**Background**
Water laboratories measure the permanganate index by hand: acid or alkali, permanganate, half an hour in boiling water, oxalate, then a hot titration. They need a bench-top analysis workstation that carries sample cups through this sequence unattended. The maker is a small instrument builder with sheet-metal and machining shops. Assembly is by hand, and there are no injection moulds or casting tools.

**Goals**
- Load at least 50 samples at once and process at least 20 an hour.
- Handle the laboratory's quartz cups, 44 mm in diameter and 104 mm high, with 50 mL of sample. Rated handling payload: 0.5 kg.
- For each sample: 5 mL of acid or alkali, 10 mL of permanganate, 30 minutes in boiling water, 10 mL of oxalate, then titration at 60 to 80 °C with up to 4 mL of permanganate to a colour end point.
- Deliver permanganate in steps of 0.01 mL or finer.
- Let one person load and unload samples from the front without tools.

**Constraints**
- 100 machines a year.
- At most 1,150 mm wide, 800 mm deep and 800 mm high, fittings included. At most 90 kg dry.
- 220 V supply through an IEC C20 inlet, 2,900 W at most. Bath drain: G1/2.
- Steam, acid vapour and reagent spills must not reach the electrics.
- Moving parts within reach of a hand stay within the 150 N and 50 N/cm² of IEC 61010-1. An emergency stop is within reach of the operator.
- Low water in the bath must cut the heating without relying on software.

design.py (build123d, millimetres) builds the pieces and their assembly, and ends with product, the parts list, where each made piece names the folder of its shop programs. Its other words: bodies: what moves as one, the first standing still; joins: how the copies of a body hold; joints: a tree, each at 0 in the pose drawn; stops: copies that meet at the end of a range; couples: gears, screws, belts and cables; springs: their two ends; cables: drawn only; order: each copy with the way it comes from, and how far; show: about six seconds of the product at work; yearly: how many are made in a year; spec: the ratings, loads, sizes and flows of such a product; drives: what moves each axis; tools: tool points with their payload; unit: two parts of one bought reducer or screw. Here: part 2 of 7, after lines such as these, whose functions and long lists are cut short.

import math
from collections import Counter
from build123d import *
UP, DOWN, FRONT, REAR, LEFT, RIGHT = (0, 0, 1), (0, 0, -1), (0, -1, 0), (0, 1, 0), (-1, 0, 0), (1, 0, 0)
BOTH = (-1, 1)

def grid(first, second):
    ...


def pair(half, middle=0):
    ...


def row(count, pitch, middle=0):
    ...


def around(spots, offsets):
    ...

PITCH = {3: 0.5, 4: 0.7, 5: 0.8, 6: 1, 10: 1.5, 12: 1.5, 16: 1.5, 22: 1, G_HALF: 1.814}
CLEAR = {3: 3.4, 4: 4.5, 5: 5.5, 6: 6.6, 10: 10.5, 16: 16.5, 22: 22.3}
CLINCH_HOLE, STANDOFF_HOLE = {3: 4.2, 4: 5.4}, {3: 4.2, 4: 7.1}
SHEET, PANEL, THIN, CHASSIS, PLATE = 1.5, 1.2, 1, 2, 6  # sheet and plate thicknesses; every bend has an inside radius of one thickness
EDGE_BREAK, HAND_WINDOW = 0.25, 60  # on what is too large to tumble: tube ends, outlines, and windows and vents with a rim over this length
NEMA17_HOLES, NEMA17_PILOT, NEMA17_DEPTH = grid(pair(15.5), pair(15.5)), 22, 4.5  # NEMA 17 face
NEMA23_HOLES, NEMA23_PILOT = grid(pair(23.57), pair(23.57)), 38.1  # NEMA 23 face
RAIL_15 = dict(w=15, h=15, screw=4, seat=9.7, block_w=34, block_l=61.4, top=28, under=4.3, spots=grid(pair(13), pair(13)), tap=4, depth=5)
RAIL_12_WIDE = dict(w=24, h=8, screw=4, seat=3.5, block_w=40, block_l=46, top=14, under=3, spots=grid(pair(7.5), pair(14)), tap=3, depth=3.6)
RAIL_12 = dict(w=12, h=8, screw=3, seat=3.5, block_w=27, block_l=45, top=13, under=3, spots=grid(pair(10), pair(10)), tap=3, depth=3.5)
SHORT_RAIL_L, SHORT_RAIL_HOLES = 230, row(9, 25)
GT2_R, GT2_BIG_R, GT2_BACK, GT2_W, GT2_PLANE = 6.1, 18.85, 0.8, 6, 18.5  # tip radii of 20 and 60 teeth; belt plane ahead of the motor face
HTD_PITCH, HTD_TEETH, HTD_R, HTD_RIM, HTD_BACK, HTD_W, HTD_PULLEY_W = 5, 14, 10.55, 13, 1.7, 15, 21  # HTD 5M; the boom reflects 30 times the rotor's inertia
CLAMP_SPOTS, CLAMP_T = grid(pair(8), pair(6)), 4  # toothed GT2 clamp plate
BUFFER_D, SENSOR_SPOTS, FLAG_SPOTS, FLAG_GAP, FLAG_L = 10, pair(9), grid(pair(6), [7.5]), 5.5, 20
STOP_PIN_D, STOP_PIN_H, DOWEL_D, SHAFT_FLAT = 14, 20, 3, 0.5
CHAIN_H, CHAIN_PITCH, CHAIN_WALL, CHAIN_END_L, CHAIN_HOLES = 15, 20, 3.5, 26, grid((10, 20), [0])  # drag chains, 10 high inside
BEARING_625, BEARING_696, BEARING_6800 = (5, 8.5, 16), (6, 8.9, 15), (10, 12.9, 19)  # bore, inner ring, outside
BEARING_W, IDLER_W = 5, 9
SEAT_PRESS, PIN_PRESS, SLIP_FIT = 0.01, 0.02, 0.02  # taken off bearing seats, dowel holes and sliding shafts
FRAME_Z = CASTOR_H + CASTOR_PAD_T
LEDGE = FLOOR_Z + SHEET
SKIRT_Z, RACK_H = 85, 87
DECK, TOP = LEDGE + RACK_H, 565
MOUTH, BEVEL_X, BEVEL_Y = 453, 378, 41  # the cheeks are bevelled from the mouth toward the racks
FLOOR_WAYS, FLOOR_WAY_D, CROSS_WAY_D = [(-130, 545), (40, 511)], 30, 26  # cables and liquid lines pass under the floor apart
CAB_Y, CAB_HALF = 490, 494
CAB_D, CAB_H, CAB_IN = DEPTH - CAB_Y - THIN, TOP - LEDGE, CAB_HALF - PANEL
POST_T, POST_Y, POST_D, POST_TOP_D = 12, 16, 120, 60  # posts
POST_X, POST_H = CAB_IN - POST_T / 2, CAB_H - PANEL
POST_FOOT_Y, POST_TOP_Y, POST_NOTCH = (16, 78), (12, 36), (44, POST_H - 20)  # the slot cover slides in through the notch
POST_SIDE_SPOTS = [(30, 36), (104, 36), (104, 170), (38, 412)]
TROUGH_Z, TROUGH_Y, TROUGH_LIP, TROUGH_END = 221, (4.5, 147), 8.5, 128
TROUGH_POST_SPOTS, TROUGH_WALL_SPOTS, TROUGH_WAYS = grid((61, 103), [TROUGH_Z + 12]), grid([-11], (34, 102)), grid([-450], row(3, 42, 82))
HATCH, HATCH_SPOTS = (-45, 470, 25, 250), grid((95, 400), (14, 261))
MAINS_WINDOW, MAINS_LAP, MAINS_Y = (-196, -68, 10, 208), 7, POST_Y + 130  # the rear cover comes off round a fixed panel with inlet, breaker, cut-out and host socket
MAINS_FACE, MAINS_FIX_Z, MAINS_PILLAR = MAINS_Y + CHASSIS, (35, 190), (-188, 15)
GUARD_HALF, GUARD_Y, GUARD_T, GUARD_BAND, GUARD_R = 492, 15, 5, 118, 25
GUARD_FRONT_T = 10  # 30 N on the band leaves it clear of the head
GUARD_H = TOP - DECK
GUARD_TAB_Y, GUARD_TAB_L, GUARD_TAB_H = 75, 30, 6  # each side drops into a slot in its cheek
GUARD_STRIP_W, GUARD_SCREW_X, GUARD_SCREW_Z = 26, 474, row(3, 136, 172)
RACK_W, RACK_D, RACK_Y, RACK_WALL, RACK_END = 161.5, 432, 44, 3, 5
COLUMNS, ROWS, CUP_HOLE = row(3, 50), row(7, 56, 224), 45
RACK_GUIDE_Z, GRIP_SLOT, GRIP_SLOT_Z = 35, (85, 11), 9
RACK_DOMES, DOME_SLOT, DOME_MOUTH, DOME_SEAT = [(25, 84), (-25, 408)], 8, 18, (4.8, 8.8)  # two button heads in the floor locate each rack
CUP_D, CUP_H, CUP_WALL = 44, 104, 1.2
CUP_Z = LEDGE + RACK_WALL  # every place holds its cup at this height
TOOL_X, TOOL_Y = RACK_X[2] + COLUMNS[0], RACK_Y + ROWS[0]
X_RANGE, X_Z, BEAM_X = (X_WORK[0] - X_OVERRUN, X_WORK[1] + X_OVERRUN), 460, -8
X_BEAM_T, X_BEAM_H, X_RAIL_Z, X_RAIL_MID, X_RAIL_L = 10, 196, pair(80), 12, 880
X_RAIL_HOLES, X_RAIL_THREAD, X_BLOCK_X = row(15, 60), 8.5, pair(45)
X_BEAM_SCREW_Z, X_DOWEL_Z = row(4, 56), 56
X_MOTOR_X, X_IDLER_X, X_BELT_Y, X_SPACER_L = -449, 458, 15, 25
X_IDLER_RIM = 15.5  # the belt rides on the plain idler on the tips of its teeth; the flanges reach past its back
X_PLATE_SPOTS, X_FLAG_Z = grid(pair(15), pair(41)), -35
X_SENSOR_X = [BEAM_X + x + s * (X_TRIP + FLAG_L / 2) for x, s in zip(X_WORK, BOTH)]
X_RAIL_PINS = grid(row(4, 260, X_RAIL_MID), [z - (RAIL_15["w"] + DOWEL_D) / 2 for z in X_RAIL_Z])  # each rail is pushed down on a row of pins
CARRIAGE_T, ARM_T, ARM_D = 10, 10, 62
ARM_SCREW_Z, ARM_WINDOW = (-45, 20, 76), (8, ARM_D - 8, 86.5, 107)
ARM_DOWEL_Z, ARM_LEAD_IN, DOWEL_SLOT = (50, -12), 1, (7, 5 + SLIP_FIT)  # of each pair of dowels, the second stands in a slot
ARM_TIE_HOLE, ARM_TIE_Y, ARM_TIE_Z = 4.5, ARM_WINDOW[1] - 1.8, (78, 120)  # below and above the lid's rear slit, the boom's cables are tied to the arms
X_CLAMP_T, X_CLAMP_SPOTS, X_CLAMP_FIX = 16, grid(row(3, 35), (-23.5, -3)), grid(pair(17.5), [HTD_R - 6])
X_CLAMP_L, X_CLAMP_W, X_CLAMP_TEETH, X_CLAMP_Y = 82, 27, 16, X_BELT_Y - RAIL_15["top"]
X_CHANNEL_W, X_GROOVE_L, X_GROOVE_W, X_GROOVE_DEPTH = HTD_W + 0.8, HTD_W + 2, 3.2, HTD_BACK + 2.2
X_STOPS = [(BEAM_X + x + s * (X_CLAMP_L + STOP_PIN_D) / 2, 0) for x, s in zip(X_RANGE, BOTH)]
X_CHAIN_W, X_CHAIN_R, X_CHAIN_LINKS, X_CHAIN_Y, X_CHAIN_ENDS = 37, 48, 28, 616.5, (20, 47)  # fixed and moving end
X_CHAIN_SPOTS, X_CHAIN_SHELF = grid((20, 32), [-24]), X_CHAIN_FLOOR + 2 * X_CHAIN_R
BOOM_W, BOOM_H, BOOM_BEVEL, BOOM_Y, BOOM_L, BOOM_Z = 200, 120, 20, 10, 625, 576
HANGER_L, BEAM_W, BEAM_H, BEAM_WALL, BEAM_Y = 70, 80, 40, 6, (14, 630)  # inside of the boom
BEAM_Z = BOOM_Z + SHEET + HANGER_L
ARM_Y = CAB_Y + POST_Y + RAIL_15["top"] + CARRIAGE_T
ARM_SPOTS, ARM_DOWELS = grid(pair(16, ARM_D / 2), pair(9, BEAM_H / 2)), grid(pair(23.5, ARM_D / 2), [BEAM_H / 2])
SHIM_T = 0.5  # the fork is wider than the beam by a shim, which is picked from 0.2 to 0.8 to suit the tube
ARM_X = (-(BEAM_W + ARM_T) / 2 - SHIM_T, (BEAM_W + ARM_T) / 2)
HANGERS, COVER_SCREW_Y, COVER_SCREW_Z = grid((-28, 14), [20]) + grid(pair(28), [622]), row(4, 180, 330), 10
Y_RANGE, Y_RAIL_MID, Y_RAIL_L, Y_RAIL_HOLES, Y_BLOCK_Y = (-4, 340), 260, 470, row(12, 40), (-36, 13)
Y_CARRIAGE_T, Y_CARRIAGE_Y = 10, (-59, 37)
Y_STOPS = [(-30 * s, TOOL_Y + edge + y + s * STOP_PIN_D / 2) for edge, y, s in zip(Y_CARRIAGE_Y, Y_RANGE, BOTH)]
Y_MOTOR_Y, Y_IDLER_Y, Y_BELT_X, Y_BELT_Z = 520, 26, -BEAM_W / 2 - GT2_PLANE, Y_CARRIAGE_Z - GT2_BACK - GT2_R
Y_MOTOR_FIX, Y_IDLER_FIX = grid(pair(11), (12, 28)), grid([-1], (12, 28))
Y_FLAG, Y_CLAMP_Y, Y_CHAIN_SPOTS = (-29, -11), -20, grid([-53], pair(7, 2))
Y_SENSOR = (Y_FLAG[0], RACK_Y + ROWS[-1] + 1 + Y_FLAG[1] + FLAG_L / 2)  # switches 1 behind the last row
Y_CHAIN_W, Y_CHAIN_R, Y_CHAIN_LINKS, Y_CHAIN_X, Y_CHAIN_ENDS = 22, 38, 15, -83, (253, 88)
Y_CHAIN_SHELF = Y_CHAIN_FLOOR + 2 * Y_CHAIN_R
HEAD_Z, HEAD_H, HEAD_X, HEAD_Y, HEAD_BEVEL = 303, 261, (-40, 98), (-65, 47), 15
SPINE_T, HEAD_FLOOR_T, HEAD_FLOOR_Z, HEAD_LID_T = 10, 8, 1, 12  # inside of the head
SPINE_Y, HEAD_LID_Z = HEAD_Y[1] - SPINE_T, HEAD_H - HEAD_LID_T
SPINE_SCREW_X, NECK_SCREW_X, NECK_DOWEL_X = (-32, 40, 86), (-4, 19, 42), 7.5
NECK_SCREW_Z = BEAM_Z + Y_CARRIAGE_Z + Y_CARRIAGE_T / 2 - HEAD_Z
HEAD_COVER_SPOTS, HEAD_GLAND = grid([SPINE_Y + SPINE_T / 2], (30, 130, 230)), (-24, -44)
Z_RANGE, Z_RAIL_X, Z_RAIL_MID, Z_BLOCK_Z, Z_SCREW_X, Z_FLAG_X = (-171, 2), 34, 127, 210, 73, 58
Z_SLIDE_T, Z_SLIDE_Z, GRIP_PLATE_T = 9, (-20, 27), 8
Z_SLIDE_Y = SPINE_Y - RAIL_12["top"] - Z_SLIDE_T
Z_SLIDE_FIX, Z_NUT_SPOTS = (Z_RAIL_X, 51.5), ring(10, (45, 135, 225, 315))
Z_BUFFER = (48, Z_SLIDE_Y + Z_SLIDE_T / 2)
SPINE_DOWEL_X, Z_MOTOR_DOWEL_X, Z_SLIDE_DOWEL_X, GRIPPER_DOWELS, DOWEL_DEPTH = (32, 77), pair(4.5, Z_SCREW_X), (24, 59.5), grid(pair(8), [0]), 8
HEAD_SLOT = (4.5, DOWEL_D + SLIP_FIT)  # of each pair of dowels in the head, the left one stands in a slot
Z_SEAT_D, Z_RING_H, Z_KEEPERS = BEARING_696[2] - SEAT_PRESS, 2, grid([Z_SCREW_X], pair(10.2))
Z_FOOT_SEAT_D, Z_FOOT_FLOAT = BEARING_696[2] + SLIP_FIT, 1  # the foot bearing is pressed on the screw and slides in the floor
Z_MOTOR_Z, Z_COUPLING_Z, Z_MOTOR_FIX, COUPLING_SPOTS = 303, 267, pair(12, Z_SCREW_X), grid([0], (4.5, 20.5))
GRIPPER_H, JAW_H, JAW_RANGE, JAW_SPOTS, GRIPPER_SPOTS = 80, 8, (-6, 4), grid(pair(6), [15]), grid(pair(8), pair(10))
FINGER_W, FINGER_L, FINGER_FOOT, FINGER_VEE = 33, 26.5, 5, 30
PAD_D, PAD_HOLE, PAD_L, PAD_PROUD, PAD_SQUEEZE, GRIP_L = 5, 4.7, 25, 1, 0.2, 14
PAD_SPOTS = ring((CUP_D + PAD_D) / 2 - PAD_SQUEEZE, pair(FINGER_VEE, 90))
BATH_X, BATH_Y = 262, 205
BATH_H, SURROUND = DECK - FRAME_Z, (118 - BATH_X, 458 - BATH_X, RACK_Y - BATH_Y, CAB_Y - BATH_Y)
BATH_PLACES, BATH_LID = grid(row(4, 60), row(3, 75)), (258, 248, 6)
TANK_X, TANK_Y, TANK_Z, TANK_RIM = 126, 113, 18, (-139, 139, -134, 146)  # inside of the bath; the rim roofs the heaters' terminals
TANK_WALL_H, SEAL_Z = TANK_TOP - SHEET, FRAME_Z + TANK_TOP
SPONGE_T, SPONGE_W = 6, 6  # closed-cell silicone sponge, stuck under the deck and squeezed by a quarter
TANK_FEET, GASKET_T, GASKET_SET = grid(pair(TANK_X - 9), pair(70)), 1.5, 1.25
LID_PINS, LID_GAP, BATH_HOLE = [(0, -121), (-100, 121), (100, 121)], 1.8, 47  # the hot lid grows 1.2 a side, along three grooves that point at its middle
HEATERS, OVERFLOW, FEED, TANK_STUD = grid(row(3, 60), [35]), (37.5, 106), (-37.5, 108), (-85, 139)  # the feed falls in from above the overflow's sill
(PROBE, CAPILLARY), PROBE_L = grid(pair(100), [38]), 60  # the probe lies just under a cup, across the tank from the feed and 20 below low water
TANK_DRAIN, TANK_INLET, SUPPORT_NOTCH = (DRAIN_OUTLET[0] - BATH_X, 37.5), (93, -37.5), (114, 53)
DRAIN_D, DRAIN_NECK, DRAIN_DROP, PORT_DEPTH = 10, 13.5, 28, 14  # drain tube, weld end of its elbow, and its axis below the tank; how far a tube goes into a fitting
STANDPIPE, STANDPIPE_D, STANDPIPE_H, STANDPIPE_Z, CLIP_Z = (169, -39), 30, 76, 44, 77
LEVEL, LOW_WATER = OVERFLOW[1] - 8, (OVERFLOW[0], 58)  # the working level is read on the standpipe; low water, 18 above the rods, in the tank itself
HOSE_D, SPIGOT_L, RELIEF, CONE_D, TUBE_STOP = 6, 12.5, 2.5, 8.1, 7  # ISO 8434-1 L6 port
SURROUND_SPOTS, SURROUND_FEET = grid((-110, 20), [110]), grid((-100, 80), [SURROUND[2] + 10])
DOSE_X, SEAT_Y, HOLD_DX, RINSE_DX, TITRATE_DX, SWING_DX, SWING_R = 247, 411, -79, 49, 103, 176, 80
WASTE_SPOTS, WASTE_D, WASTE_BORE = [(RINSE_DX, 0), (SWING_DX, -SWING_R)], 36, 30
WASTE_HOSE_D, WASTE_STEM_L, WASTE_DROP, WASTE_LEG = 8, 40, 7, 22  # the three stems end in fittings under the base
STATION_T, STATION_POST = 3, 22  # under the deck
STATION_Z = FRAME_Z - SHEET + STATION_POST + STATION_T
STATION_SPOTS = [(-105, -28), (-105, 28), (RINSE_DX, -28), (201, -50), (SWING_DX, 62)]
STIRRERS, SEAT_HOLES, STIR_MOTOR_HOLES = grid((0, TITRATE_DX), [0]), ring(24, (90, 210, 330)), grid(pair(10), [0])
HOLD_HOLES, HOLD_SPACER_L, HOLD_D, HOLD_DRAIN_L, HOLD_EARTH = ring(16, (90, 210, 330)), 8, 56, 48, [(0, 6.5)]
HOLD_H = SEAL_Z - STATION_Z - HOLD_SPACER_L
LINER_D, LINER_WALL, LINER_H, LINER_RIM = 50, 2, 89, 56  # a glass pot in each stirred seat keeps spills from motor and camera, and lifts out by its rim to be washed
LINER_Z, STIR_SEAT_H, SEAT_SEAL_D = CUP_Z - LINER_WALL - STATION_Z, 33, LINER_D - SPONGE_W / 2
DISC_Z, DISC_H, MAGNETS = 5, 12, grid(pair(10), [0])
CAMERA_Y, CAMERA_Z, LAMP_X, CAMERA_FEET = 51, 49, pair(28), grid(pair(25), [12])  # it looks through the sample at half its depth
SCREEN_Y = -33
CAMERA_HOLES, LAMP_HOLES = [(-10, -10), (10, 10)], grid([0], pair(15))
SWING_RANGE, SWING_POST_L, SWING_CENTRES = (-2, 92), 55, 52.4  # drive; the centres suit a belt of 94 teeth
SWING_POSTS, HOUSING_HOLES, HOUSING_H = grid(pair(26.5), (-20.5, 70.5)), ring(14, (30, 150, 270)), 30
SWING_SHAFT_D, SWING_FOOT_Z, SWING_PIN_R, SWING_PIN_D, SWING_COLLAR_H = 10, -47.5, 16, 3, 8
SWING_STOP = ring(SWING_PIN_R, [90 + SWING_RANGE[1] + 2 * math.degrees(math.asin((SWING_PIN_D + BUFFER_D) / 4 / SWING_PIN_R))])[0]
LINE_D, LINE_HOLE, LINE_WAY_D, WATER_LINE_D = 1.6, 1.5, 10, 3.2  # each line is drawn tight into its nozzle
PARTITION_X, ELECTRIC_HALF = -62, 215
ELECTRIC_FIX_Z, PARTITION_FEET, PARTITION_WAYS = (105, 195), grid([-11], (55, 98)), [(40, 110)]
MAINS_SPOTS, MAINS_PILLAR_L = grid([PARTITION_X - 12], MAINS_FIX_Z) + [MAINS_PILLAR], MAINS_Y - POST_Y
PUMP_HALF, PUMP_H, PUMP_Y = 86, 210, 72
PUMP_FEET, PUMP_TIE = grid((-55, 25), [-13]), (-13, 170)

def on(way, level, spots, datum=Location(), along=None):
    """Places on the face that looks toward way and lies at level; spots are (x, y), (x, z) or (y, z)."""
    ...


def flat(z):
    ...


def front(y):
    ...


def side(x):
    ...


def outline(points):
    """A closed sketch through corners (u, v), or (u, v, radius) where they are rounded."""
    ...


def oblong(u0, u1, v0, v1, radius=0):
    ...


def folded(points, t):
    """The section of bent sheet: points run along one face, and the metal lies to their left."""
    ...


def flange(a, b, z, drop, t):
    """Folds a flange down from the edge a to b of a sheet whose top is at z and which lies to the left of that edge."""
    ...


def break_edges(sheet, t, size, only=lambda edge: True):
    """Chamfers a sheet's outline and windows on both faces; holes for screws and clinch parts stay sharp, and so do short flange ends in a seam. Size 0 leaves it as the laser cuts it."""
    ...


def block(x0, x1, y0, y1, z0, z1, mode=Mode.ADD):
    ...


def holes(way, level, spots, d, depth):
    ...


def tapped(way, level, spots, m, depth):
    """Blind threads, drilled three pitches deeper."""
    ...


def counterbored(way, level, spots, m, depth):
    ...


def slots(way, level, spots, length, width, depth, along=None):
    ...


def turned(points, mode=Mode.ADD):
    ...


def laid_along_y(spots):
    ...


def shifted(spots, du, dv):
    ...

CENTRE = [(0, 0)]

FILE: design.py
def make_hatch(edge_break=EDGE_BREAK):
    x, z = (HATCH[0] + HATCH[1]) / 2, (HATCH[2] + HATCH[3]) / 2
    with BuildPart() as hatch:
        extrude(front(0) * oblong(HATCH[0] - 8, HATCH[1] + 8, HATCH[2] - 20, HATCH[3] + 20, 6), -THIN)
        holes(FRONT, 0, HATCH_SPOTS, CLEAR[4], THIN)
        slots(FRONT, 0, grid(row(5, 80, x), row(3, 12, z + 50)), 60, 5, THIN)
        break_edges(hatch, THIN, edge_break)
    return hatch.part


def make_post():
    beam_z = X_Z - LEDGE
    with BuildPart() as post:
        extrude(Plane.YZ * outline([(0, 0), (POST_D, 0), (POST_D, TROUGH_Z, 10), (POST_TOP_D, 310, 20), (POST_TOP_D, POST_NOTCH[1]), (*POST_NOTCH, 5),
                                    (POST_NOTCH[0], POST_H), (0, POST_H)]), POST_T / 2, both=True)
        extrude(Plane.YZ * oblong(26, POST_D - 28, 50, TROUGH_Z - 10, 10), POST_T / 2, both=True, mode=Mode.SUBTRACT)
        holes(RIGHT, POST_T / 2, POST_SIDE_SPOTS + shifted(TROUGH_POST_SPOTS, -POST_Y, 0), 4, POST_T)
        tapped(DOWN, 0, grid([0], POST_FOOT_Y), 6, 15)
        tapped(UP, POST_H, grid([0], POST_TOP_Y), 4, 9)
        tapped(FRONT, 0, grid([0], [*ELECTRIC_FIX_Z, *(beam_z + z for z in X_BEAM_SCREW_Z)]), 5, 12)
        holes(FRONT, 0, [(0, beam_z + X_DOWEL_Z)], 6 - PIN_PRESS, 13)
    return post.part


def make_partition():
    bend, near, far = 2 * PANEL, POST_Y, MAINS_Y - 2 * PANEL
    with BuildPart() as wall:
        block(0, PANEL, near + bend, far, bend, TROUGH_Z - bend)
        extrude(flat(bend + 20) * folded([(-22, near), (PANEL, near), (PANEL, near + bend)], PANEL), TROUGH_Z - 2 * bend - 20)
        extrude(flat(MAINS_FIX_Z[0] - 10) * folded([(PANEL, far), (PANEL, MAINS_Y), (-22, MAINS_Y)], PANEL), MAINS_FIX_Z[1] - MAINS_FIX_Z[0] + 20)
        extrude(front(far) * folded([(-20, 0), (PANEL, 0), (PANEL, bend)], PANEL), far - 44)
        extrude(front(far) * folded([(PANEL, TROUGH_Z - bend), (PANEL, TROUGH_Z), (-20, TROUGH_Z)], PANEL), far - 24)
        holes(UP, PANEL, PARTITION_FEET, CLEAR[4], PANEL)
        holes(FRONT, near, grid([-12], ELECTRIC_FIX_Z), CLINCH_HOLE[4], PANEL)
        holes(REAR, MAINS_Y, shifted(MAINS_SPOTS[:2], -PARTITION_X, 0), CLINCH_HOLE[4], PANEL)
        holes(UP, TROUGH_Z, TROUGH_WALL_SPOTS, CLINCH_HOLE[4], PANEL)
        holes(LEFT, 0, shifted([PUMP_TIE], PUMP_Y, 0), CLEAR[4], PANEL)
        holes(LEFT, 0, PARTITION_WAYS, FLOOR_WAY_D, PANEL)
    return wall.part


X_CHAIN_FIX = [shifted(CHAIN_HOLES, x, X_CHAIN_Y) for x in X_CHAIN_ENDS]
Y_CHAIN_FIX = [shifted(laid_along_y(CHAIN_HOLES), Y_CHAIN_X, y) for y in Y_CHAIN_ENDS]


def make_chain_trough():
    """Carries the X chain, and roofs the electrical bay and the pumps; its open end drains into the bottle tray."""
    (near, far), post, bend = TROUGH_Y, -CAB_IN + POST_T, 2 * SHEET
    with BuildPart() as trough:
        extrude(side(post + bend) * folded([(near, TROUGH_LIP), (near, 0), (far, 0), (far, TROUGH_LIP)], SHEET), TROUGH_END - post - bend)
        extrude(front(far - bend) * folded([(post, 20), (post, 0), (post + bend, 0)], SHEET), far - near - 2 * bend)
        block(post, post + SHEET, near, POST_Y + 2, TROUGH_LIP, 20, Mode.SUBTRACT)
        holes(LEFT, post, shifted(TROUGH_POST_SPOTS, 0, -TROUGH_Z), CLEAR[4], SHEET)
        holes(UP, SHEET, shifted(TROUGH_WALL_SPOTS, PARTITION_X, 0), CLEAR[4], SHEET)
        holes(UP, SHEET, shifted(X_CHAIN_FIX[0], 0, -CAB_Y), CLINCH_HOLE[3], SHEET)
        holes(UP, SHEET, TROUGH_WAYS, FLOOR_WAY_D, SHEET)
    return trough.part


# ================================================================ guard
def make_guard_front():
    arch = GUARD_H - GUARD_BAND
    right = [(MOUTH, arch, GUARD_R), (MOUTH, 0), (GUARD_HALF, 0), (GUARD_HALF, GUARD_H)]
    with BuildPart() as panel:
        extrude(front(0) * outline(right + [(-p[0], *p[1:]) for p in right[::-1]]), GUARD_FRONT_T)
    return panel.part


def make_guard_side():
    with BuildPart() as panel:
        extrude(Plane.YZ * oblong(0, CAB_Y - GUARD_Y, 0, GUARD_H), GUARD_T / 2, both=True)
        block(*pair(GUARD_T / 2), *pair(GUARD_TAB_L / 2, GUARD_TAB_Y - GUARD_Y), -GUARD_TAB_H, 0)
    return panel.part


def make_guard_strip():
    with BuildPart() as strip:
        extrude(front(0) * oblong(*pair(GUARD_STRIP_W / 2), 9, GUARD_H - 2, 3), GUARD_T)
        holes(REAR, 0, grid([0], GUARD_SCREW_Z), 5.5, GUARD_T)
    return strip.part


# ================================================================ racks
def rack_deck(hole):
    extrude(oblong(*pair(RACK_W / 2 - RACK_WALL), RACK_END, RACK_D - RACK_END), RACK_WALL)
    holes(UP, RACK_WALL, grid(COLUMNS, ROWS), hole, RACK_WALL)


def make_rack_hole_plate():
    with BuildPart() as plate:
        rack_deck(CUP_HOLE)
    return plate.part


def make_rack_floor():
    """A flared slot runs onto the rear dome and stops there; a countersink drops over the front one, and rides off it when the grip is pulled."""
    (x, y), half, edge = RACK_DOMES[1], DOME_SLOT / 2, RACK_D - RACK_END
    flank = [(half, y - half, half), (half, y + 5), (DOME_MOUTH / 2, edge)]
    with BuildPart() as plate:
        rack_deck(16)  # drain holes
        extrude(Pos(x, 0) * outline(flank + [(-p[0], *p[1:]) for p in flank[::-1]]), RACK_WALL, mode=Mode.SUBTRACT)
        with Locations(*on(DOWN, 0, RACK_DOMES[:1])):
            CounterSinkHole(DOME_SEAT[0] / 2, DOME_SEAT[1] / 2, RACK_WALL, 90)
    return plate.part


def make_rack_side():
    with BuildPart() as wall:
        extrude(Plane.YZ * oblong(RACK_END, RACK_D - RACK_END, 0, RACK_H), RACK_WALL / 2, both=True)
    return wall.part


def make_rack_front():
    with BuildPart() as wall:
        extrude(front(0) * oblong(*pair(RACK_W / 2), 0, RACK_H), -RACK_END)
        slots(FRONT, 0, [(0, GRIP_SLOT_Z)], *GRIP_SLOT, RACK_END)
    return wall.part


def make_rack_back():
    with BuildPart() as wall:
        extrude(front(0) * oblong(*pair(RACK_W / 2), 0, RACK_H), RACK_END)
        block(*pair(DOME_MOUTH / 2, RACK_DOMES[1][0]), -RACK_END, 0, 0, RACK_WALL, Mode.SUBTRACT)
    return wall.part


# ================================================================ X axis
def spacer(d, bore, length):
    with BuildPart() as sleeve:
        turned([(bore / 2, 0), (d / 2, 0), (d / 2, length), (bore / 2, length)])
    return sleeve.part


X_RAIL_SPOTS = grid([X_RAIL_MID + x for x in X_RAIL_HOLES], X_RAIL_Z)


def make_x_beam():
    with BuildPart() as beam:
        with BuildSketch(Plane.XZ):
            RectangleRounded(2 * CAB_IN - 2, X_BEAM_H, 3)
            with Locations(*grid(row(4, 170, X_RAIL_MID), [0])):
                RectangleRounded(146, 112, 12, mode=Mode.SUBTRACT)
        extrude(amount=X_BEAM_T)
        holes(REAR, 0, X_RAIL_SPOTS, 4 - PITCH[4], X_BEAM_T)
        holes(REAR, 0, X_RAIL_SPOTS, 4, X_RAIL_THREAD)
        holes(REAR, 0, X_RAIL_PINS, DOWEL_D - PIN_PRESS, X_BEAM_T)
        holes(REAR, 0, X_STOPS, 6, X_BEAM_T)
        holes(REAR, 0, shifted(X_PLATE_SPOTS, X_MOTOR_X, 0) + [(X_IDLER_X, 0)], 5, X_BEAM_T)
        holes(REAR, 0, around(grid(X_SENSOR_X, [X_FLAG_Z]), grid(SENSOR_SPOTS, [0])), 3, X_BEAM_T)
        holes(REAR, 0, grid(pair(POST_X), X_BEAM_SCREW_Z), CLEAR[5], X_BEAM_T)
        holes(REAR, 0, grid(pair(POST_X), [X_DOWEL_Z]), 6, X_BEAM_T)
    return beam.part


def make_x_motor_plate():
    with BuildPart() as plate:
        extrude(front(0) * oblong(*pair(30), *pair(49), 4), -PLATE)
        holes(FRONT, 0, CENTRE, NEMA23_PILOT + 0.1, PLATE)
        holes(FRONT, 0, NEMA23_HOLES, 5, PLATE)
        slots(FRONT, 0, X_PLATE_SPOTS, 9, CLEAR[5], PLATE)
    return plate.part


def make_x_motor_spacer():
    return spacer(12, CLEAR[5], X_SPACER_L)


def make_x_idler():
    seat, web, rim, w = (BEARING_625[2] - SEAT_PRESS) / 2, 6.5, X_IDLER_RIM, HTD_PULLEY_W
    half = [(web, BEARING_W), (seat, BEARING_W), (seat, 0.3), (seat + 0.3, 0), (rim, 0), (rim, 2.5), (HTD_R, 2.5)]
    with BuildPart() as idler:
        turned(half + [(r, w - z) for r, z in half[::-1]])
    return idler.part


def make_x_idler_foot():
    height = X_BELT_Y - HTD_PULLEY_W / 2
    with BuildPart() as foot:
        turned([(2.6, 0), (8, 0), (8, height - 1), (4.2, height - 1), (4.2, height), (2.6, height)])
    return foot.part


def make_x_idler_sleeve():
    return spacer(8.4, 5.2, HTD_PULLEY_W - 2 * BEARING_W)


X_BLOCK_SPOTS = around(grid(X_BLOCK_X, X_RAIL_Z), RAIL_15["spots"])
ARM_FIX = grid(ARM_X, ARM_SCREW_Z)


def make_x_carriage():
    with BuildPart() as plate:
        with BuildSketch(Plane.XZ):
            RectangleRounded(140, 200, 6)
            with Locations((0, 60), (0, -72)):
                RectangleRounded(44, 36, 8, mode=Mode.SUBTRACT)
        extrude(amount=-CARRIAGE_T)
        holes(FRONT, 0, X_BLOCK_SPOTS + X_CLAMP_FIX, CLEAR[4], CARRIAGE_T)
        counterbored(FRONT, 0, ARM_FIX, 5, CARRIAGE_T)
        holes(FRONT, 0, grid(ARM_X, ARM_DOWEL_Z[:1]), DOWEL_SLOT[1], CARRIAGE_T)
        slots(FRONT, 0, grid(ARM_X, ARM_DOWEL_Z[1:]), *DOWEL_SLOT, CARRIAGE_T, along=UP)
        holes(FRONT, 0, [(u, X_FLAG_Z - v) for u, v in FLAG_SPOTS], 3, CARRIAGE_T)
    return plate.part


def make_boom_arm():
    """Dowelled to the carriage, it rises through the slot in the lid and grips the boom's beam. The right arm alone sets the beam, by two dowels."""
    seat = BEAM_Z - X_Z
    top = seat + BEAM_H
    with BuildPart() as arm:
        extrude(Plane.YZ * outline([(0, -60), (36, -60, 6), (ARM_D, 60, 20), (ARM_D, top, 4), (0, top)]), ARM_T / 2, both=True)
        extrude(Plane.YZ * oblong(*ARM_WINDOW, 3.5), ARM_T / 2, both=True, mode=Mode.SUBTRACT)
        for s in BOTH:
            extrude(front(0) * outline([(s * (ARM_T / 2 - ARM_LEAD_IN), top), (s * ARM_T / 2, top), (s * ARM_T / 2, top - ARM_LEAD_IN)]), -ARM_D, mode=Mode.SUBTRACT)
        holes(RIGHT, ARM_T / 2, shifted(ARM_SPOTS, 0, seat), CLEAR[6], ARM_T)
        holes(RIGHT, ARM_T / 2, shifted(ARM_DOWELS[:1], 0, seat), DOWEL_SLOT[1], ARM_T)
        slots(RIGHT, ARM_T / 2, shifted(ARM_DOWELS[1:], 0, seat), *DOWEL_SLOT, ARM_T)
        holes(FRONT, 0, grid([0], ARM_DOWEL_Z), 5 - PIN_PRESS, 11)
        holes(RIGHT, ARM_T / 2, X_CHAIN_SPOTS, 3, ARM_T)
        holes(RIGHT, ARM_T / 2, grid([ARM_TIE_Y], ARM_TIE_Z), ARM_TIE_HOLE, ARM_T)
        tapped(FRONT, 0, grid([0], ARM_SCREW_Z), 5, 13)
    return arm.part


def make_boom_shim():
    with BuildPart() as shim:
        extrude(Plane.YZ * oblong(0, ARM_D, 0, BEAM_H, 3), -SHIM_T)
        holes(RIGHT, 0, ARM_SPOTS, CLEAR[6], SHIM_T)
    return shim.part


def make_x_belt_grip():
    """Eight teeth of each end of the belt lie in its grooves; the cap seats on the lands beside them. Its ends meet the stop pins."""
    top = HTD_R + HTD_BACK
    with BuildPart() as grip:
        block(*pair(X_CLAMP_L / 2), -X_CLAMP_W, 0, HTD_R - X_CLAMP_T, top)
        block(*pair(X_CLAMP_L / 2), *pair(X_CHANNEL_W / 2, X_CLAMP_Y), HTD_R, top, Mode.SUBTRACT)
        slots(UP, top, grid(row(X_CLAMP_TEETH, HTD_PITCH), [X_CLAMP_Y]), X_GROOVE_L, X_GROOVE_W, X_GROOVE_DEPTH, along=REAR)
        holes(UP, top, X_CLAMP_SPOTS, 3, X_CLAMP_T + HTD_BACK)
        tapped(REAR, 0, X_CLAMP_FIX, 4, 8)
    return grip.part


def make_x_belt_cap():
    with BuildPart() as cap:
        extrude(oblong(*pair(X_CLAMP_L / 2), -X_CLAMP_W, -0.1, 2), SHEET)
        holes(UP, SHEET, X_CLAMP_SPOTS, 3.2, SHEET)
    return cap.part


def home_flag(height):
    with BuildPart() as flag:
        extrude(side(-FLAG_L / 2) * folded([(-THIN / 2, height), (-THIN / 2, 0), (12, 0)], THIN), FLAG_L)
        holes(UP, THIN, FLAG_SPOTS, CLEAR[3], THIN)
    return flag.part


def make_home_flag():
    return home_flag(RAIL_12["top"] - FLAG_GAP)


def make_x_flag():
    return home_flag(RAIL_15["top"] - FLAG_GAP)


def make_y_chain_bracket():
    """Stands on the Y carriage, and takes the moving end of the drag chain."""
    lane, shelf = Y_CHAIN_X - BEAM_X, Y_CHAIN_SHELF - BEAM_Z + RAIL_12_WIDE["top"]
    with BuildPart() as bracket:
        extrude(front(17) * folded([(lane - Y_CHAIN_W / 2, shelf - SHEET), (-63, shelf - SHEET), (-63, 0), (-47, 0)], SHEET), 30)
        holes(UP, SHEET, Y_CHAIN_SPOTS, CLEAR[3], SHEET)
        holes(UP, shelf, shifted(Y_CHAIN_FIX[1], -BEAM_X, -TOOL_Y), CLINCH_HOLE[3], SHEET)
    return bracket.part


def make_x_chain_bracket():
    shelf = X_CHAIN_SHELF - X_Z
    with BuildPart() as bracket:
        extrude(front(91) * folded([(33, shelf), (0, shelf), (0, shelf - 21)], SHEET), 77)
        holes(LEFT, 0, X_CHAIN_SPOTS, CLEAR[3], SHEET)
        holes(UP, shelf, shifted(X_CHAIN_FIX[1], -BEAM_X - BEAM_W / 2 - ARM_T, -ARM_Y), CLINCH_HOLE[3], SHEET)
    return bracket.part


# ================================================================ boom
Y_RAIL_SPOTS = grid([0], [Y_RAIL_MID + y for y in Y_RAIL_HOLES])
BEAM_SIDE_SPOTS = shifted(Y_MOTOR_FIX, Y_MOTOR_Y, 0) + shifted(Y_IDLER_FIX, Y_IDLER_Y, 0)


def make_boom_beam():
    half, length = BEAM_W / 2, BEAM_Y[1] - BEAM_Y[0]
    with BuildPart() as beam:
        with BuildSketch(front(BEAM_Y[1])):
            with Locations((0, BEAM_H / 2)):
                Rectangle(BEAM_W, BEAM_H)
                Rectangle(BEAM_W - 2 * BEAM_WALL, BEAM_H - 2 * BEAM_WALL, mode=Mode.SUBTRACT)
        extrude(amount=length)
        holes(DOWN, 0, Y_RAIL_SPOTS + HANGERS, 4, BEAM_WALL)
        holes(DOWN, 0, Y_STOPS, 6, BEAM_WALL)
        holes(DOWN, 0, around([Y_SENSOR], grid([0], SENSOR_SPOTS)), 3, BEAM_WALL)
        holes(LEFT, -half, BEAM_SIDE_SPOTS, 4, BEAM_WALL)
        holes(LEFT, -half, shifted(ARM_SPOTS, ARM_Y, 0), 6, BEAM_W)
        holes(RIGHT, half, shifted(ARM_DOWELS, ARM_Y, 0), 5 - PIN_PRESS, BEAM_WALL)
    return beam.part


def make_y_motor_plate():
    with BuildPart() as plate:
        extrude(Plane.YZ * oblong(*pair(22), Y_BELT_Z - 22, BEAM_H - 4, 3), -PLATE)
        holes(RIGHT, 0, [(0, Y_BELT_Z)], NEMA17_PILOT + 0.1, PLATE)
        holes(RIGHT, 0, shifted(NEMA17_HOLES, 0, Y_BELT_Z), CLEAR[3], PLATE)
        slots(RIGHT, 0, Y_MOTOR_FIX, 8, CLEAR[4], PLATE)
    return plate.part


def make_y_idler_plate():
    with BuildPart() as plate:
        extrude(Plane.YZ * oblong(-12, 9, Y_BELT_Z - 9, BEAM_H - 4, 3), -PLATE)
        holes(RIGHT, 0, [(0, Y_BELT_Z)], 5, PLATE)
        holes(RIGHT, 0, Y_IDLER_FIX, CLEAR[4], PLATE)
    return plate.part


IDLER_FOOT_L = GT2_PLANE - PLATE - IDLER_W / 2


def make_idler_foot():
    return spacer(8.4, 5.2, IDLER_FOOT_L)


Y_BLOCK_SPOTS = around(grid([0], Y_BLOCK_Y), laid_along_y(RAIL_12_WIDE["spots"]))
Y_CLAMP_SPOTS = shifted(laid_along_y(CLAMP_SPOTS), Y_BELT_X, Y_CLAMP_Y)


def make_y_carriage():
    shift, t, (near, far) = TOOL_X - BEAM_X, Y_CARRIAGE_T, Y_CARRIAGE_Y
    with BuildPart() as plate:
        extrude(outline([(-70, -40, 4), (-28, near, 6), (BEAM_W / 2, near, 4), (BEAM_W / 2, far), (-70, far, 4)]), t)
        counterbored(DOWN, 0, Y_BLOCK_SPOTS, 3, t)
        holes(DOWN, 0, Y_CLAMP_SPOTS + Y_CHAIN_SPOTS + [(Y_FLAG[0] - v, Y_FLAG[1] + u) for u, v in FLAG_SPOTS], 3, t)
        tapped(REAR, SPINE_Y, grid([shift + x for x in NECK_SCREW_X], [t / 2]), 4, 8)
        holes(REAR, SPINE_Y, [(shift + NECK_DOWEL_X, t / 2)], 5 - PIN_PRESS, 10)
    return plate.part


def boom_section(inset):
    half, top = BOOM_W / 2, BOOM_H
    return [(half, inset), (half, top - BOOM_BEVEL), (half - BOOM_BEVEL, top), (BOOM_BEVEL - half, top), (-half, top - BOOM_BEVEL), (-half, inset)]


COVER_SPOTS = grid([y - BOOM_Y for y in COVER_SCREW_Y], [COVER_SCREW_Z])


def make_boom_cover(edge_break=EDGE_BREAK):
    with BuildPart() as cover:
        extrude(front(SHEET) * folded(boom_section(0), SHEET), 2 * SHEET - BOOM_L)
        holes(RIGHT, BOOM_W / 2, COVER_SPOTS, CLEAR[3], BOOM_W)
        break_edges(cover, SHEET, edge_break)
    return cover.part


def make_boom_end():
    with BuildPart() as cap:
        extrude(front(0) * outline([(x, z, 2 * SHEET if z else 0) for x, z in boom_section(0)]), -SHEET)
    return cap.part


def make_boom_tray(edge_break=EDGE_BREAK):
    half, arm = BOOM_W / 2 - SHEET, ARM_Y - BOOM_Y
    with BuildPart() as tray:
        extrude(front(2) * folded([(-half, 18), (-half, 0), (half, 0), (half, 18)], SHEET), 4 - BOOM_L)
        extrude(oblong(TOOL_X + HEAD_X[0], TOOL_X + HEAD_X[1], 23, CAB_Y - BOOM_Y + 2, 6), SHEET, mode=Mode.SUBTRACT)
        extrude(oblong(*pair(BEAM_W / 2 + ARM_T + 8, BEAM_X), arm - 2, arm + ARM_D + 4, 3), SHEET, mode=Mode.SUBTRACT)
        holes(UP, SHEET, shifted(HANGERS, BEAM_X, -BOOM_Y), CLEAR[4], SHEET)
        holes(UP, SHEET, shifted(Y_CHAIN_FIX[0], 0, -BOOM_Y), CLINCH_HOLE[3], SHEET)
        holes(RIGHT, half, COVER_SPOTS, CLINCH_HOLE[3], 2 * half)
        break_edges(tray, SHEET, edge_break)
    return tray.part


# ================================================================ head
HEAD_PLATE_Z = (HEAD_FLOOR_Z + HEAD_FLOOR_T / 2, HEAD_LID_Z + HEAD_LID_T / 2)
SPINE_SPOTS = grid(SPINE_SCREW_X, HEAD_PLATE_Z) + grid(Z_MOTOR_FIX, [Z_MOTOR_Z - 4])
SPINE_DOWELS = grid(SPINE_DOWEL_X, HEAD_PLATE_Z) + grid(Z_MOTOR_DOWEL_X, [Z_MOTOR_Z - 4])  # they keep the lead screw's bearings and motor in line
SPINE_SLOTS = grid(SPINE_DOWEL_X[:1], HEAD_PLATE_Z) + grid(Z_MOTOR_DOWEL_X[:1], [Z_MOTOR_Z - 4])
SPINE_DOWEL_HOLES = [spot for spot in SPINE_DOWELS if spot not in SPINE_SLOTS]
NECK_SPOTS = grid(NECK_SCREW_X, [NECK_SCREW_Z])
Z_RAIL_SPOTS = grid([Z_RAIL_X], [Z_RAIL_MID + z for z in SHORT_RAIL_HOLES])

def make_head_spine():
    """The back of the head; its neck hangs on the Y carriage."""
    left, right, top, shoulder = HEAD_X[0] + SHEET, HEAD_X[1] - SHEET, NECK_SCREW_Z + 7, Z_MOTOR_Z + 3
    with BuildPart() as spine:
        extrude(front(0) * outline([(left, 0), (right, 0), (right, HEAD_H), (right - 2.5, HEAD_H + 20), (right - 2.5, shoulder, 3), (50, shoulder, 8), (50, top, 3),
                                    (-12, top, 3), (-12, HEAD_H, 8), (left, HEAD_H)]), -SPINE_T)
        extrude(front(0) * oblong(-22, 20, 20, 238, 8), -7, mode=Mode.SUBTRACT)
        holes(FRONT, 0, Z_RAIL_SPOTS + around([(Z_FLAG_X, Z_BLOCK_Z)], grid([0], SENSOR_SPOTS)), 3, SPINE_T)
        holes(FRONT, 0, SPINE_DOWEL_HOLES, DOWEL_D, SPINE_T)
        slots(FRONT, 0, SPINE_SLOTS, *HEAD_SLOT, SPINE_T)
        holes(FRONT, 0, [(NECK_DOWEL_X, NECK_SCREW_Z)], 5, SPINE_T)
        counterbored(REAR, SPINE_T, SPINE_SPOTS + NECK_SPOTS, 4, SPINE_T)
        for way, x in ((LEFT, left), (RIGHT, right)):
            tapped(way, x, shifted(HEAD_COVER_SPOTS, -SPINE_Y, 0), 3, 8)
    return spine.part


def head_section(inset, back):
    left, right, near, bevel = HEAD_X[0] + inset, HEAD_X[1] - inset, HEAD_Y[0] + inset, HEAD_BEVEL - inset * (2 - math.sqrt(2))
    return [(left, back), (left, near + bevel), (left + bevel, near), (right - bevel, near), (right, near + bevel), (right, back)]


def make_head_cover(edge_break=EDGE_BREAK):
    with BuildPart() as cover:
        extrude(folded(head_section(0, HEAD_Y[1]), SHEET), HEAD_H)
        holes(RIGHT, HEAD_X[1], HEAD_COVER_SPOTS, CLEAR[3], HEAD_X[1] - HEAD_X[0])
        break_edges(cover, SHEET, edge_break)
    return cover.part


def head_plate(t):
    extrude(outline([(x, y, 2 * (y < 0)) for x, y in head_section(SHEET + 0.3, SPINE_Y)]), t)
    tapped(REAR, SPINE_Y, grid(SPINE_SCREW_X, [t / 2]), 4, 8)
    holes(REAR, SPINE_Y, grid(SPINE_DOWEL_X, [t / 2]), DOWEL_D - PIN_PRESS, DOWEL_DEPTH)


def make_head_floor():
    t = HEAD_FLOOR_T
    with BuildPart() as floor:
        head_plate(t)
        extrude(outline([(-26, -36, 10), (26, -36, 10), (26, SPINE_Y), (-26, SPINE_Y)]), t, mode=Mode.SUBTRACT)
        holes(UP, t, [(Z_SCREW_X, 0)], Z_FOOT_SEAT_D, BEARING_W + Z_FOOT_FLOAT)
        holes(UP, t, [(Z_SCREW_X, 0)], 12.2, t)
        holes(UP, t, [Z_BUFFER], 4, t)
    return floor.part


def make_head_lid():
    """Holds the lead screw's pair of bearings between a lip and two washers."""
    t = HEAD_LID_T
    with BuildPart() as lid:
        head_plate(t)
        extrude(oblong(-10, 56, -52, 12, 8), t - 3, mode=Mode.SUBTRACT)
        holes(UP, t, [(Z_SCREW_X, 0)], 12.2, t)
        holes(UP, t, [(Z_SCREW_X, 0)], Z_SEAT_D, 2 * BEARING_W)
        tapped(UP, t, Z_KEEPERS, 3, 7)
        holes(UP, t, [HEAD_GLAND], 12, t)
        holes(UP, t, [Z_BUFFER], 4, t)
    return lid.part


def make_z_screw_ring():
    return spacer(8.8, 6.2, Z_RING_H)


def make_z_motor_plate():
    with BuildPart() as plate:
        extrude(outline([(-21, -22, 3), (21, -22, 3), (21, SPINE_Y), (-21, SPINE_Y)]), -8)
        holes(UP, 0, CENTRE, NEMA17_PILOT + 0.1, 8)
        holes(UP, 0, NEMA17_HOLES, CLEAR[3], 8)
        tapped(REAR, SPINE_Y, shifted(grid(Z_MOTOR_FIX, [-4]), -Z_SCREW_X, 0), 4, 8)
        holes(REAR, SPINE_Y, shifted(grid(Z_MOTOR_DOWEL_X, [-4]), -Z_SCREW_X, 0), DOWEL_D - PIN_PRESS, DOWEL_DEPTH)
    return plate.part


def make_z_slide():
    with BuildPart() as slide:
        extrude(front(0) * oblong(Z_RAIL_X - 15, Z_FLAG_X + 14, *Z_SLIDE_Z, 2), -Z_SLIDE_T)
        holes(FRONT, 0, shifted(RAIL_12["spots"], Z_RAIL_X, 0), CLEAR[3], Z_SLIDE_T)
        counterbored(REAR, Z_SLIDE_T, grid(Z_SLIDE_FIX, [0]), 4, Z_SLIDE_T)
        holes(FRONT, 0, grid(Z_SLIDE_DOWEL_X[1:], [0]), DOWEL_D, Z_SLIDE_T)
        slots(FRONT, 0, grid(Z_SLIDE_DOWEL_X[:1], [0]), *HEAD_SLOT, Z_SLIDE_T)
        holes(FRONT, 0, [(Z_FLAG_X + v, u) for u, v in FLAG_SPOTS], 3, Z_SLIDE_T)
    return slide.part


def make_gripper_plate():
    t = GRIP_PLATE_T
    with BuildPart() as plate:
        extrude(oblong(-15, Z_SCREW_X + 15, *pair(Z_SLIDE_Y), 4), t)
        holes(UP, t, GRIPPER_SPOTS, CLEAR[3], t)
        holes(UP, t, [(Z_SCREW_X, 0)], 14.4, t)
        holes(UP, t, shifted(Z_NUT_SPOTS, Z_SCREW_X, 0), 3, t)
        tapped(REAR, Z_SLIDE_Y, grid(Z_SLIDE_FIX, [t / 2]), 4, 10)
        holes(REAR, Z_SLIDE_Y, grid(Z_SLIDE_DOWEL_X, [t / 2]), DOWEL_D - PIN_PRESS, DOWEL_DEPTH)
        holes(UP, t, GRIPPER_DOWELS, DOWEL_D - PIN_PRESS, t)
    return plate.part


def make_finger():
    """Its rubber cords stand on a floor, so a cup can't pull them out. PPS bears the steam and the dilute acid."""
    half, vee = FINGER_W / 2, math.radians(FINGER_VEE)
    apex = (CUP_D / 2 - PAD_SQUEEZE + PAD_PROUD) / math.cos(vee)
    tip, back = apex - half * math.tan(vee), 28
    with BuildPart() as finger:
        extrude(oblong(-half, half, 10, back), -FINGER_FOOT)
        extrude(outline([(-half, tip), (0, apex, 5), (half, tip), (half, back), (-half, back)]), -FINGER_L)
        holes(UP, 0, JAW_SPOTS, CLEAR[3], FINGER_FOOT)
        holes(UP, 0, PAD_SPOTS, PAD_HOLE, PAD_L)
    return finger.part


# ================================================================ bath
def at_seats(spots):
    return shifted(spots, DOSE_X - BATH_X, SEAT_Y - BATH_Y)


def make_bath_surround(edge_break=EDGE_BREAK):
    bend, foot = 2 * SHEET, BATH_H - RACK_H
    x0, x1, y0, y1 = SURROUND[0] + bend, SURROUND[1] - bend, SURROUND[2] + bend, SURROUND[3] - bend
    with BuildPart() as surround:
        extrude(flat(BATH_H) * oblong(x0, x1, y0, y1), -SHEET)
        extrude(side(x0) * folded([(y0, BATH_H), (SURROUND[2], BATH_H), (SURROUND[2], foot), (SURROUND[2] + 18, foot)], SHEET), x1 - x0)
        for a, b, drop in (((x1, y0), (x1, y1), 14), ((x1, y1), (x0, y1), RACK_H), ((x0, y1), (x0, y0), RACK_H)):
            flange(a, b, BATH_H, drop, SHEET)
        block(SURROUND[0], x0, SURROUND[2], SURROUND[2] + SHEET, foot + bend + 1, BATH_H - bend - 1)
        extrude(flat(BATH_H) * oblong(*pair(BATH_LID[0] / 2 + LID_GAP), *pair(BATH_LID[1] / 2 + LID_GAP), 7), -SHEET, mode=Mode.SUBTRACT)
        holes(UP, BATH_H, at_seats([(HOLD_DX, 0)]), CUP_HOLE + 1, SHEET)
        holes(UP, BATH_H, at_seats(STIRRERS), LINER_D + 2, SHEET)
        holes(UP, BATH_H, at_seats(WASTE_SPOTS), WASTE_BORE - 2, SHEET)
        holes(UP, BATH_H, at_seats([(SWING_DX, 0)]), 16, SHEET)  # the splash collar is centred on the shaft as it is bonded
        holes(UP, BATH_H, [STANDPIPE], 14, SHEET)
        holes(REAR, SURROUND[3], SURROUND_SPOTS, CLINCH_HOLE[4], SHEET)
        holes(DOWN, foot, SURROUND_FEET, CLINCH_HOLE[4], SHEET)
        break_edges(surround, SHEET, edge_break, only=lambda edge: edge.length > RACK_H)
    return surround.part


def make_bath_lid():
    with BuildPart() as lid:
        with BuildSketch():
            RectangleRounded(*BATH_LID[:2], 6)
            with Locations(*BATH_PLACES):
                Circle(BATH_HOLE / 2, mode=Mode.SUBTRACT)
        extrude(amount=BATH_LID[2])
        for pin in LID_PINS:
            outward = Vector(*pin).normalized()
            slots(DOWN, 0, [tuple(Vector(*pin) + outward * 4)[:2]], 18, 5.8, 3.5, along=outward)
    return lid.part


def make_tank_body():
    wall = TANK_Y + SHEET
    with BuildPart() as tank:
        extrude(Plane.YZ * folded([(-wall, TANK_WALL_H), (-wall, TANK_Z), (wall, TANK_Z), (wall, TANK_WALL_H)], SHEET), TANK_X, both=True)
        holes(REAR, wall, HEATERS + [PROBE, CAPILLARY], CLEAR[16], SHEET)
        holes(DOWN, TANK_Z, [TANK_INLET], CLEAR[16], SHEET)
        holes(DOWN, TANK_Z, [TANK_DRAIN], DRAIN_NECK + 0.2, SHEET)
    return tank.part


def make_tank_rim():
    """Welded on all round and sealed to the deck: what runs into the gap round the lid goes back into the tank."""
    with BuildPart() as rim:
        extrude(oblong(*TANK_RIM, 10), SHEET)
        extrude(oblong(*pair(TANK_X), *pair(TANK_Y), 1), SHEET, mode=Mode.SUBTRACT)
        holes(UP, SHEET, LID_PINS, CLINCH_HOLE[3], SHEET)
        holes(UP, SHEET, [TANK_STUD], 4, SHEET)
    return rim.part


def make_rim_seal():
    width, depth = (size + 2 * LID_GAP + 1 for size in BATH_LID[:2])
    with BuildPart() as seal:
        with BuildSketch():
            RectangleRounded(width + 2 * SPONGE_W, depth + 2 * SPONGE_W, 7 + SPONGE_W)
            RectangleRounded(width, depth, 7, mode=Mode.SUBTRACT)
        extrude(amount=-SPONGE_T)
    return seal.part


def make_seat_seal():
    """Lies on the holding seat, and hugs a stirred seat's pot."""
    return spacer(SEAT_SEAL_D + 2 * SPONGE_W, SEAT_SEAL_D, SPONGE_T)


def tank_end(ports):
    with BuildPart() as wall:
        extrude(front(0) * folded([(-18, 0), (SHEET, 0), (SHEET, TANK_WALL_H)], SHEET), TANK_Y + 4, both=True)
        holes(UP, SHEET, [(x - TANK_X, y) for x, y in TANK_FEET if x > 0], CLINCH_HOLE[4], SHEET)
        if ports:
            holes(RIGHT, SHEET, ports, CLEAR[16], SHEET)
    return wall.part


def make_tank_end():
    return tank_end([])


def make_tank_port_end():
    return tank_end([OVERFLOW, FEED, LOW_WATER])


def make_cup_support():
    """Its notches pass the fittings in the end wall, so it lifts out for descaling."""
    half, height = TANK_X - 0.5, CUP_Z - FRAME_Z - TANK_Z - SHEET
    with BuildPart() as support:
        extrude(front(0) * folded([(half, 0), (half, height), (-half, height), (-half, 0)], SHEET), TANK_Y - 12, both=True)
        holes(UP, height, BATH_PLACES, 30, SHEET)
        for s in BOTH:
            block(s * SUPPORT_NOTCH[0], s * half, *pair(SUPPORT_NOTCH[1]), 0, height, Mode.SUBTRACT)
        holes(UP, height, grid(pair(SUPPORT_NOTCH[0]), pair(LOW_WATER[0])), 16, SHEET)
        slots(UP, height, grid([x for x, z in HEATERS], [0]), 170, 12, SHEET, along=REAR)
    return support.part


def make_gasket():
    return spacer(24, 16.2, GASKET_T)


def make_standpipe():
    """Its spigot is an ISO 8434-1 L6 port: M12x1.5, a 24 degree cone for the ferrule and a stop for the tube."""
    r, tube, stop = STANDPIPE_D / 2, HOSE_D / 2 + 0.05, TUBE_STOP - SPIGOT_L
    cone = (CONE_D / 2 - tube) / math.tan(math.radians(12))
    with BuildPart() as pipe:
        turned([(2, stop), (tube, stop), (tube, cone - SPIGOT_L), (CONE_D / 2, -SPIGOT_L), (6, -SPIGOT_L), (6, -RELIEF), (4.9, -RELIEF), (4.9, 0), (r, 0), (r, STANDPIPE_H),
                (11, STANDPIPE_H), (11, 6), (2, 6)])
    return pipe.part


# ================================================================ seats
SWING_SENSOR = (SWING_DX, SWING_PIN_R)


def make_station_plate():
    t = STATION_T
    with BuildPart() as plate:
        extrude(outline([(x, y, 4) for x, y in ((-112, -35), (62, -35), (62, -55), (156, -55), (156, -101), (208, -101), (208, 76), (62, 76), (62, 35), (-112, 35))]), -t)
        holes(UP, 0, STATION_SPOTS + shifted(SWING_POSTS, SWING_DX, 0), CLEAR[4], t)
        holes(UP, 0, around(STIRRERS, SEAT_HOLES + STIR_MOTOR_HOLES) + shifted(HOLD_HOLES, HOLD_DX, 0), CLEAR[3], t)
        holes(UP, 0, STIRRERS + WASTE_SPOTS + [(HOLD_DX, 0)], CLEAR[10], t)
        holes(UP, 0, [(SWING_DX, 0)], LINE_WAY_D, t)
        holes(UP, 0, around([SWING_SENSOR], grid(SENSOR_SPOTS, [0])) + shifted(CAMERA_FEET, TITRATE_DX, CAMERA_Y) + [(TITRATE_DX - x, SCREEN_Y - y) for x, y in CAMERA_FEET], 3, t)
        holes(UP, 0, shifted([SWING_STOP], SWING_DX, 0), CLINCH_HOLE[4], t)
    return plate.part


def make_stirrer_seat():
    liner, top = LINER_D / 2 + 0.3, STIR_SEAT_H
    with BuildPart() as seat:
        turned([(19, 0), (29, 0), (29, top), (liner + 1, top), (liner, top - 2), (liner, LINER_Z), (19, LINER_Z)])
        tapped(DOWN, 0, SEAT_HOLES, 3, 9)
    return seat.part


def make_stirrer_disc():
    with BuildPart() as disc:
        turned([(2, 0), (16, 0), (16, DISC_H), (2, DISC_H)])
        holes(UP, DISC_H, MAGNETS, 8.1, 4)
        holes(FRONT, -16, [(0, 4)], 3, 16)
    return disc.part


def make_holding_seat():
    """Sealed to the deck, and drained through the base, so that no spill reaches its heater."""
    floor, cup = CUP_Z - STATION_Z - HOLD_SPACER_L, CUP_HOLE / 2
    with BuildPart() as seat:
        turned([(2.6, -HOLD_DRAIN_L), (4, -HOLD_DRAIN_L), (4, 0), (HOLD_D / 2, 0), (HOLD_D / 2, HOLD_H), (cup + 1, HOLD_H), (cup, HOLD_H - 3), (cup, floor), (2.6, floor)])
        tapped(DOWN, 0, HOLD_HOLES, 3, 7)
        tapped(RIGHT, HOLD_D / 2, HOLD_EARTH, 4, 9)
    return seat.part


def make_seat_insulator():
    return spacer(10, CLEAR[3], HOLD_SPACER_L)


def make_waste_cup():
    """Its stem stands out under the base, and takes a fitting for 8 mm tube."""
    top = DECK - STATION_Z - SHEET - 1
    with BuildPart() as cup:
        turned([(2.5, -WASTE_STEM_L), (3.6, -WASTE_STEM_L), (4, 2 - WASTE_STEM_L), (4, -12), (5, -11), (5, -2.5), (4, -2.5), (4, 0), (WASTE_D / 2, 0), (WASTE_D / 2, top), (WASTE_BORE / 2, top), (WASTE_BORE / 2, 16), (2.5, 16)])
    return cup.part


def optics_angle():
    extrude(Plane.YZ * folded([(0, CAMERA_Z + 24), (0, 0), (19, 0)], SHEET), 38, both=True)
    holes(UP, SHEET, CAMERA_FEET, CLEAR[3], SHEET)


def make_camera_bracket():
    with BuildPart() as bracket:
        optics_angle()
        holes(FRONT, 0, shifted(CAMERA_HOLES, 0, CAMERA_Z) + around(grid(LAMP_X, [CAMERA_Z]), LAMP_HOLES), CLEAR[3], SHEET)
    return bracket.part


def make_light_screen():
    """Matt white; the lamps light it past the cup, and the camera sees it through the sample."""
    with BuildPart() as screen:
        optics_angle()
    return screen.part


# ================================================================ titration arm
def make_swing_plate():
    with BuildPart() as plate:
        extrude(oblong(*pair(32), -26, 76, 4), -PLATE)
        holes(UP, 0, CENTRE, 15, PLATE)
        holes(UP, 0, HOUSING_HOLES, CLEAR[3], PLATE)
        holes(UP, 0, SWING_POSTS, CLEAR[4], PLATE)
        slots(UP, 0, [(0, SWING_CENTRES)], NEMA17_PILOT + 3, NEMA17_PILOT + 0.2, PLATE, along=REAR)
        slots(UP, 0, shifted(NEMA17_HOLES, 0, SWING_CENTRES), 6, CLEAR[3], PLATE, along=REAR)
    return plate.part


def make_swing_housing():
    seat = (BEARING_6800[2] - SEAT_PRESS) / 2
    half = [(8, BEARING_W), (seat, BEARING_W), (seat, 0.3), (seat + 0.3, 0), (18, 0)]
    with BuildPart() as housing:
        turned(half + [(r, HOUSING_H - z) for r, z in half[::-1]])
        tapped(DOWN, 0, HOUSING_HOLES, 3, 8)
    return housing.part
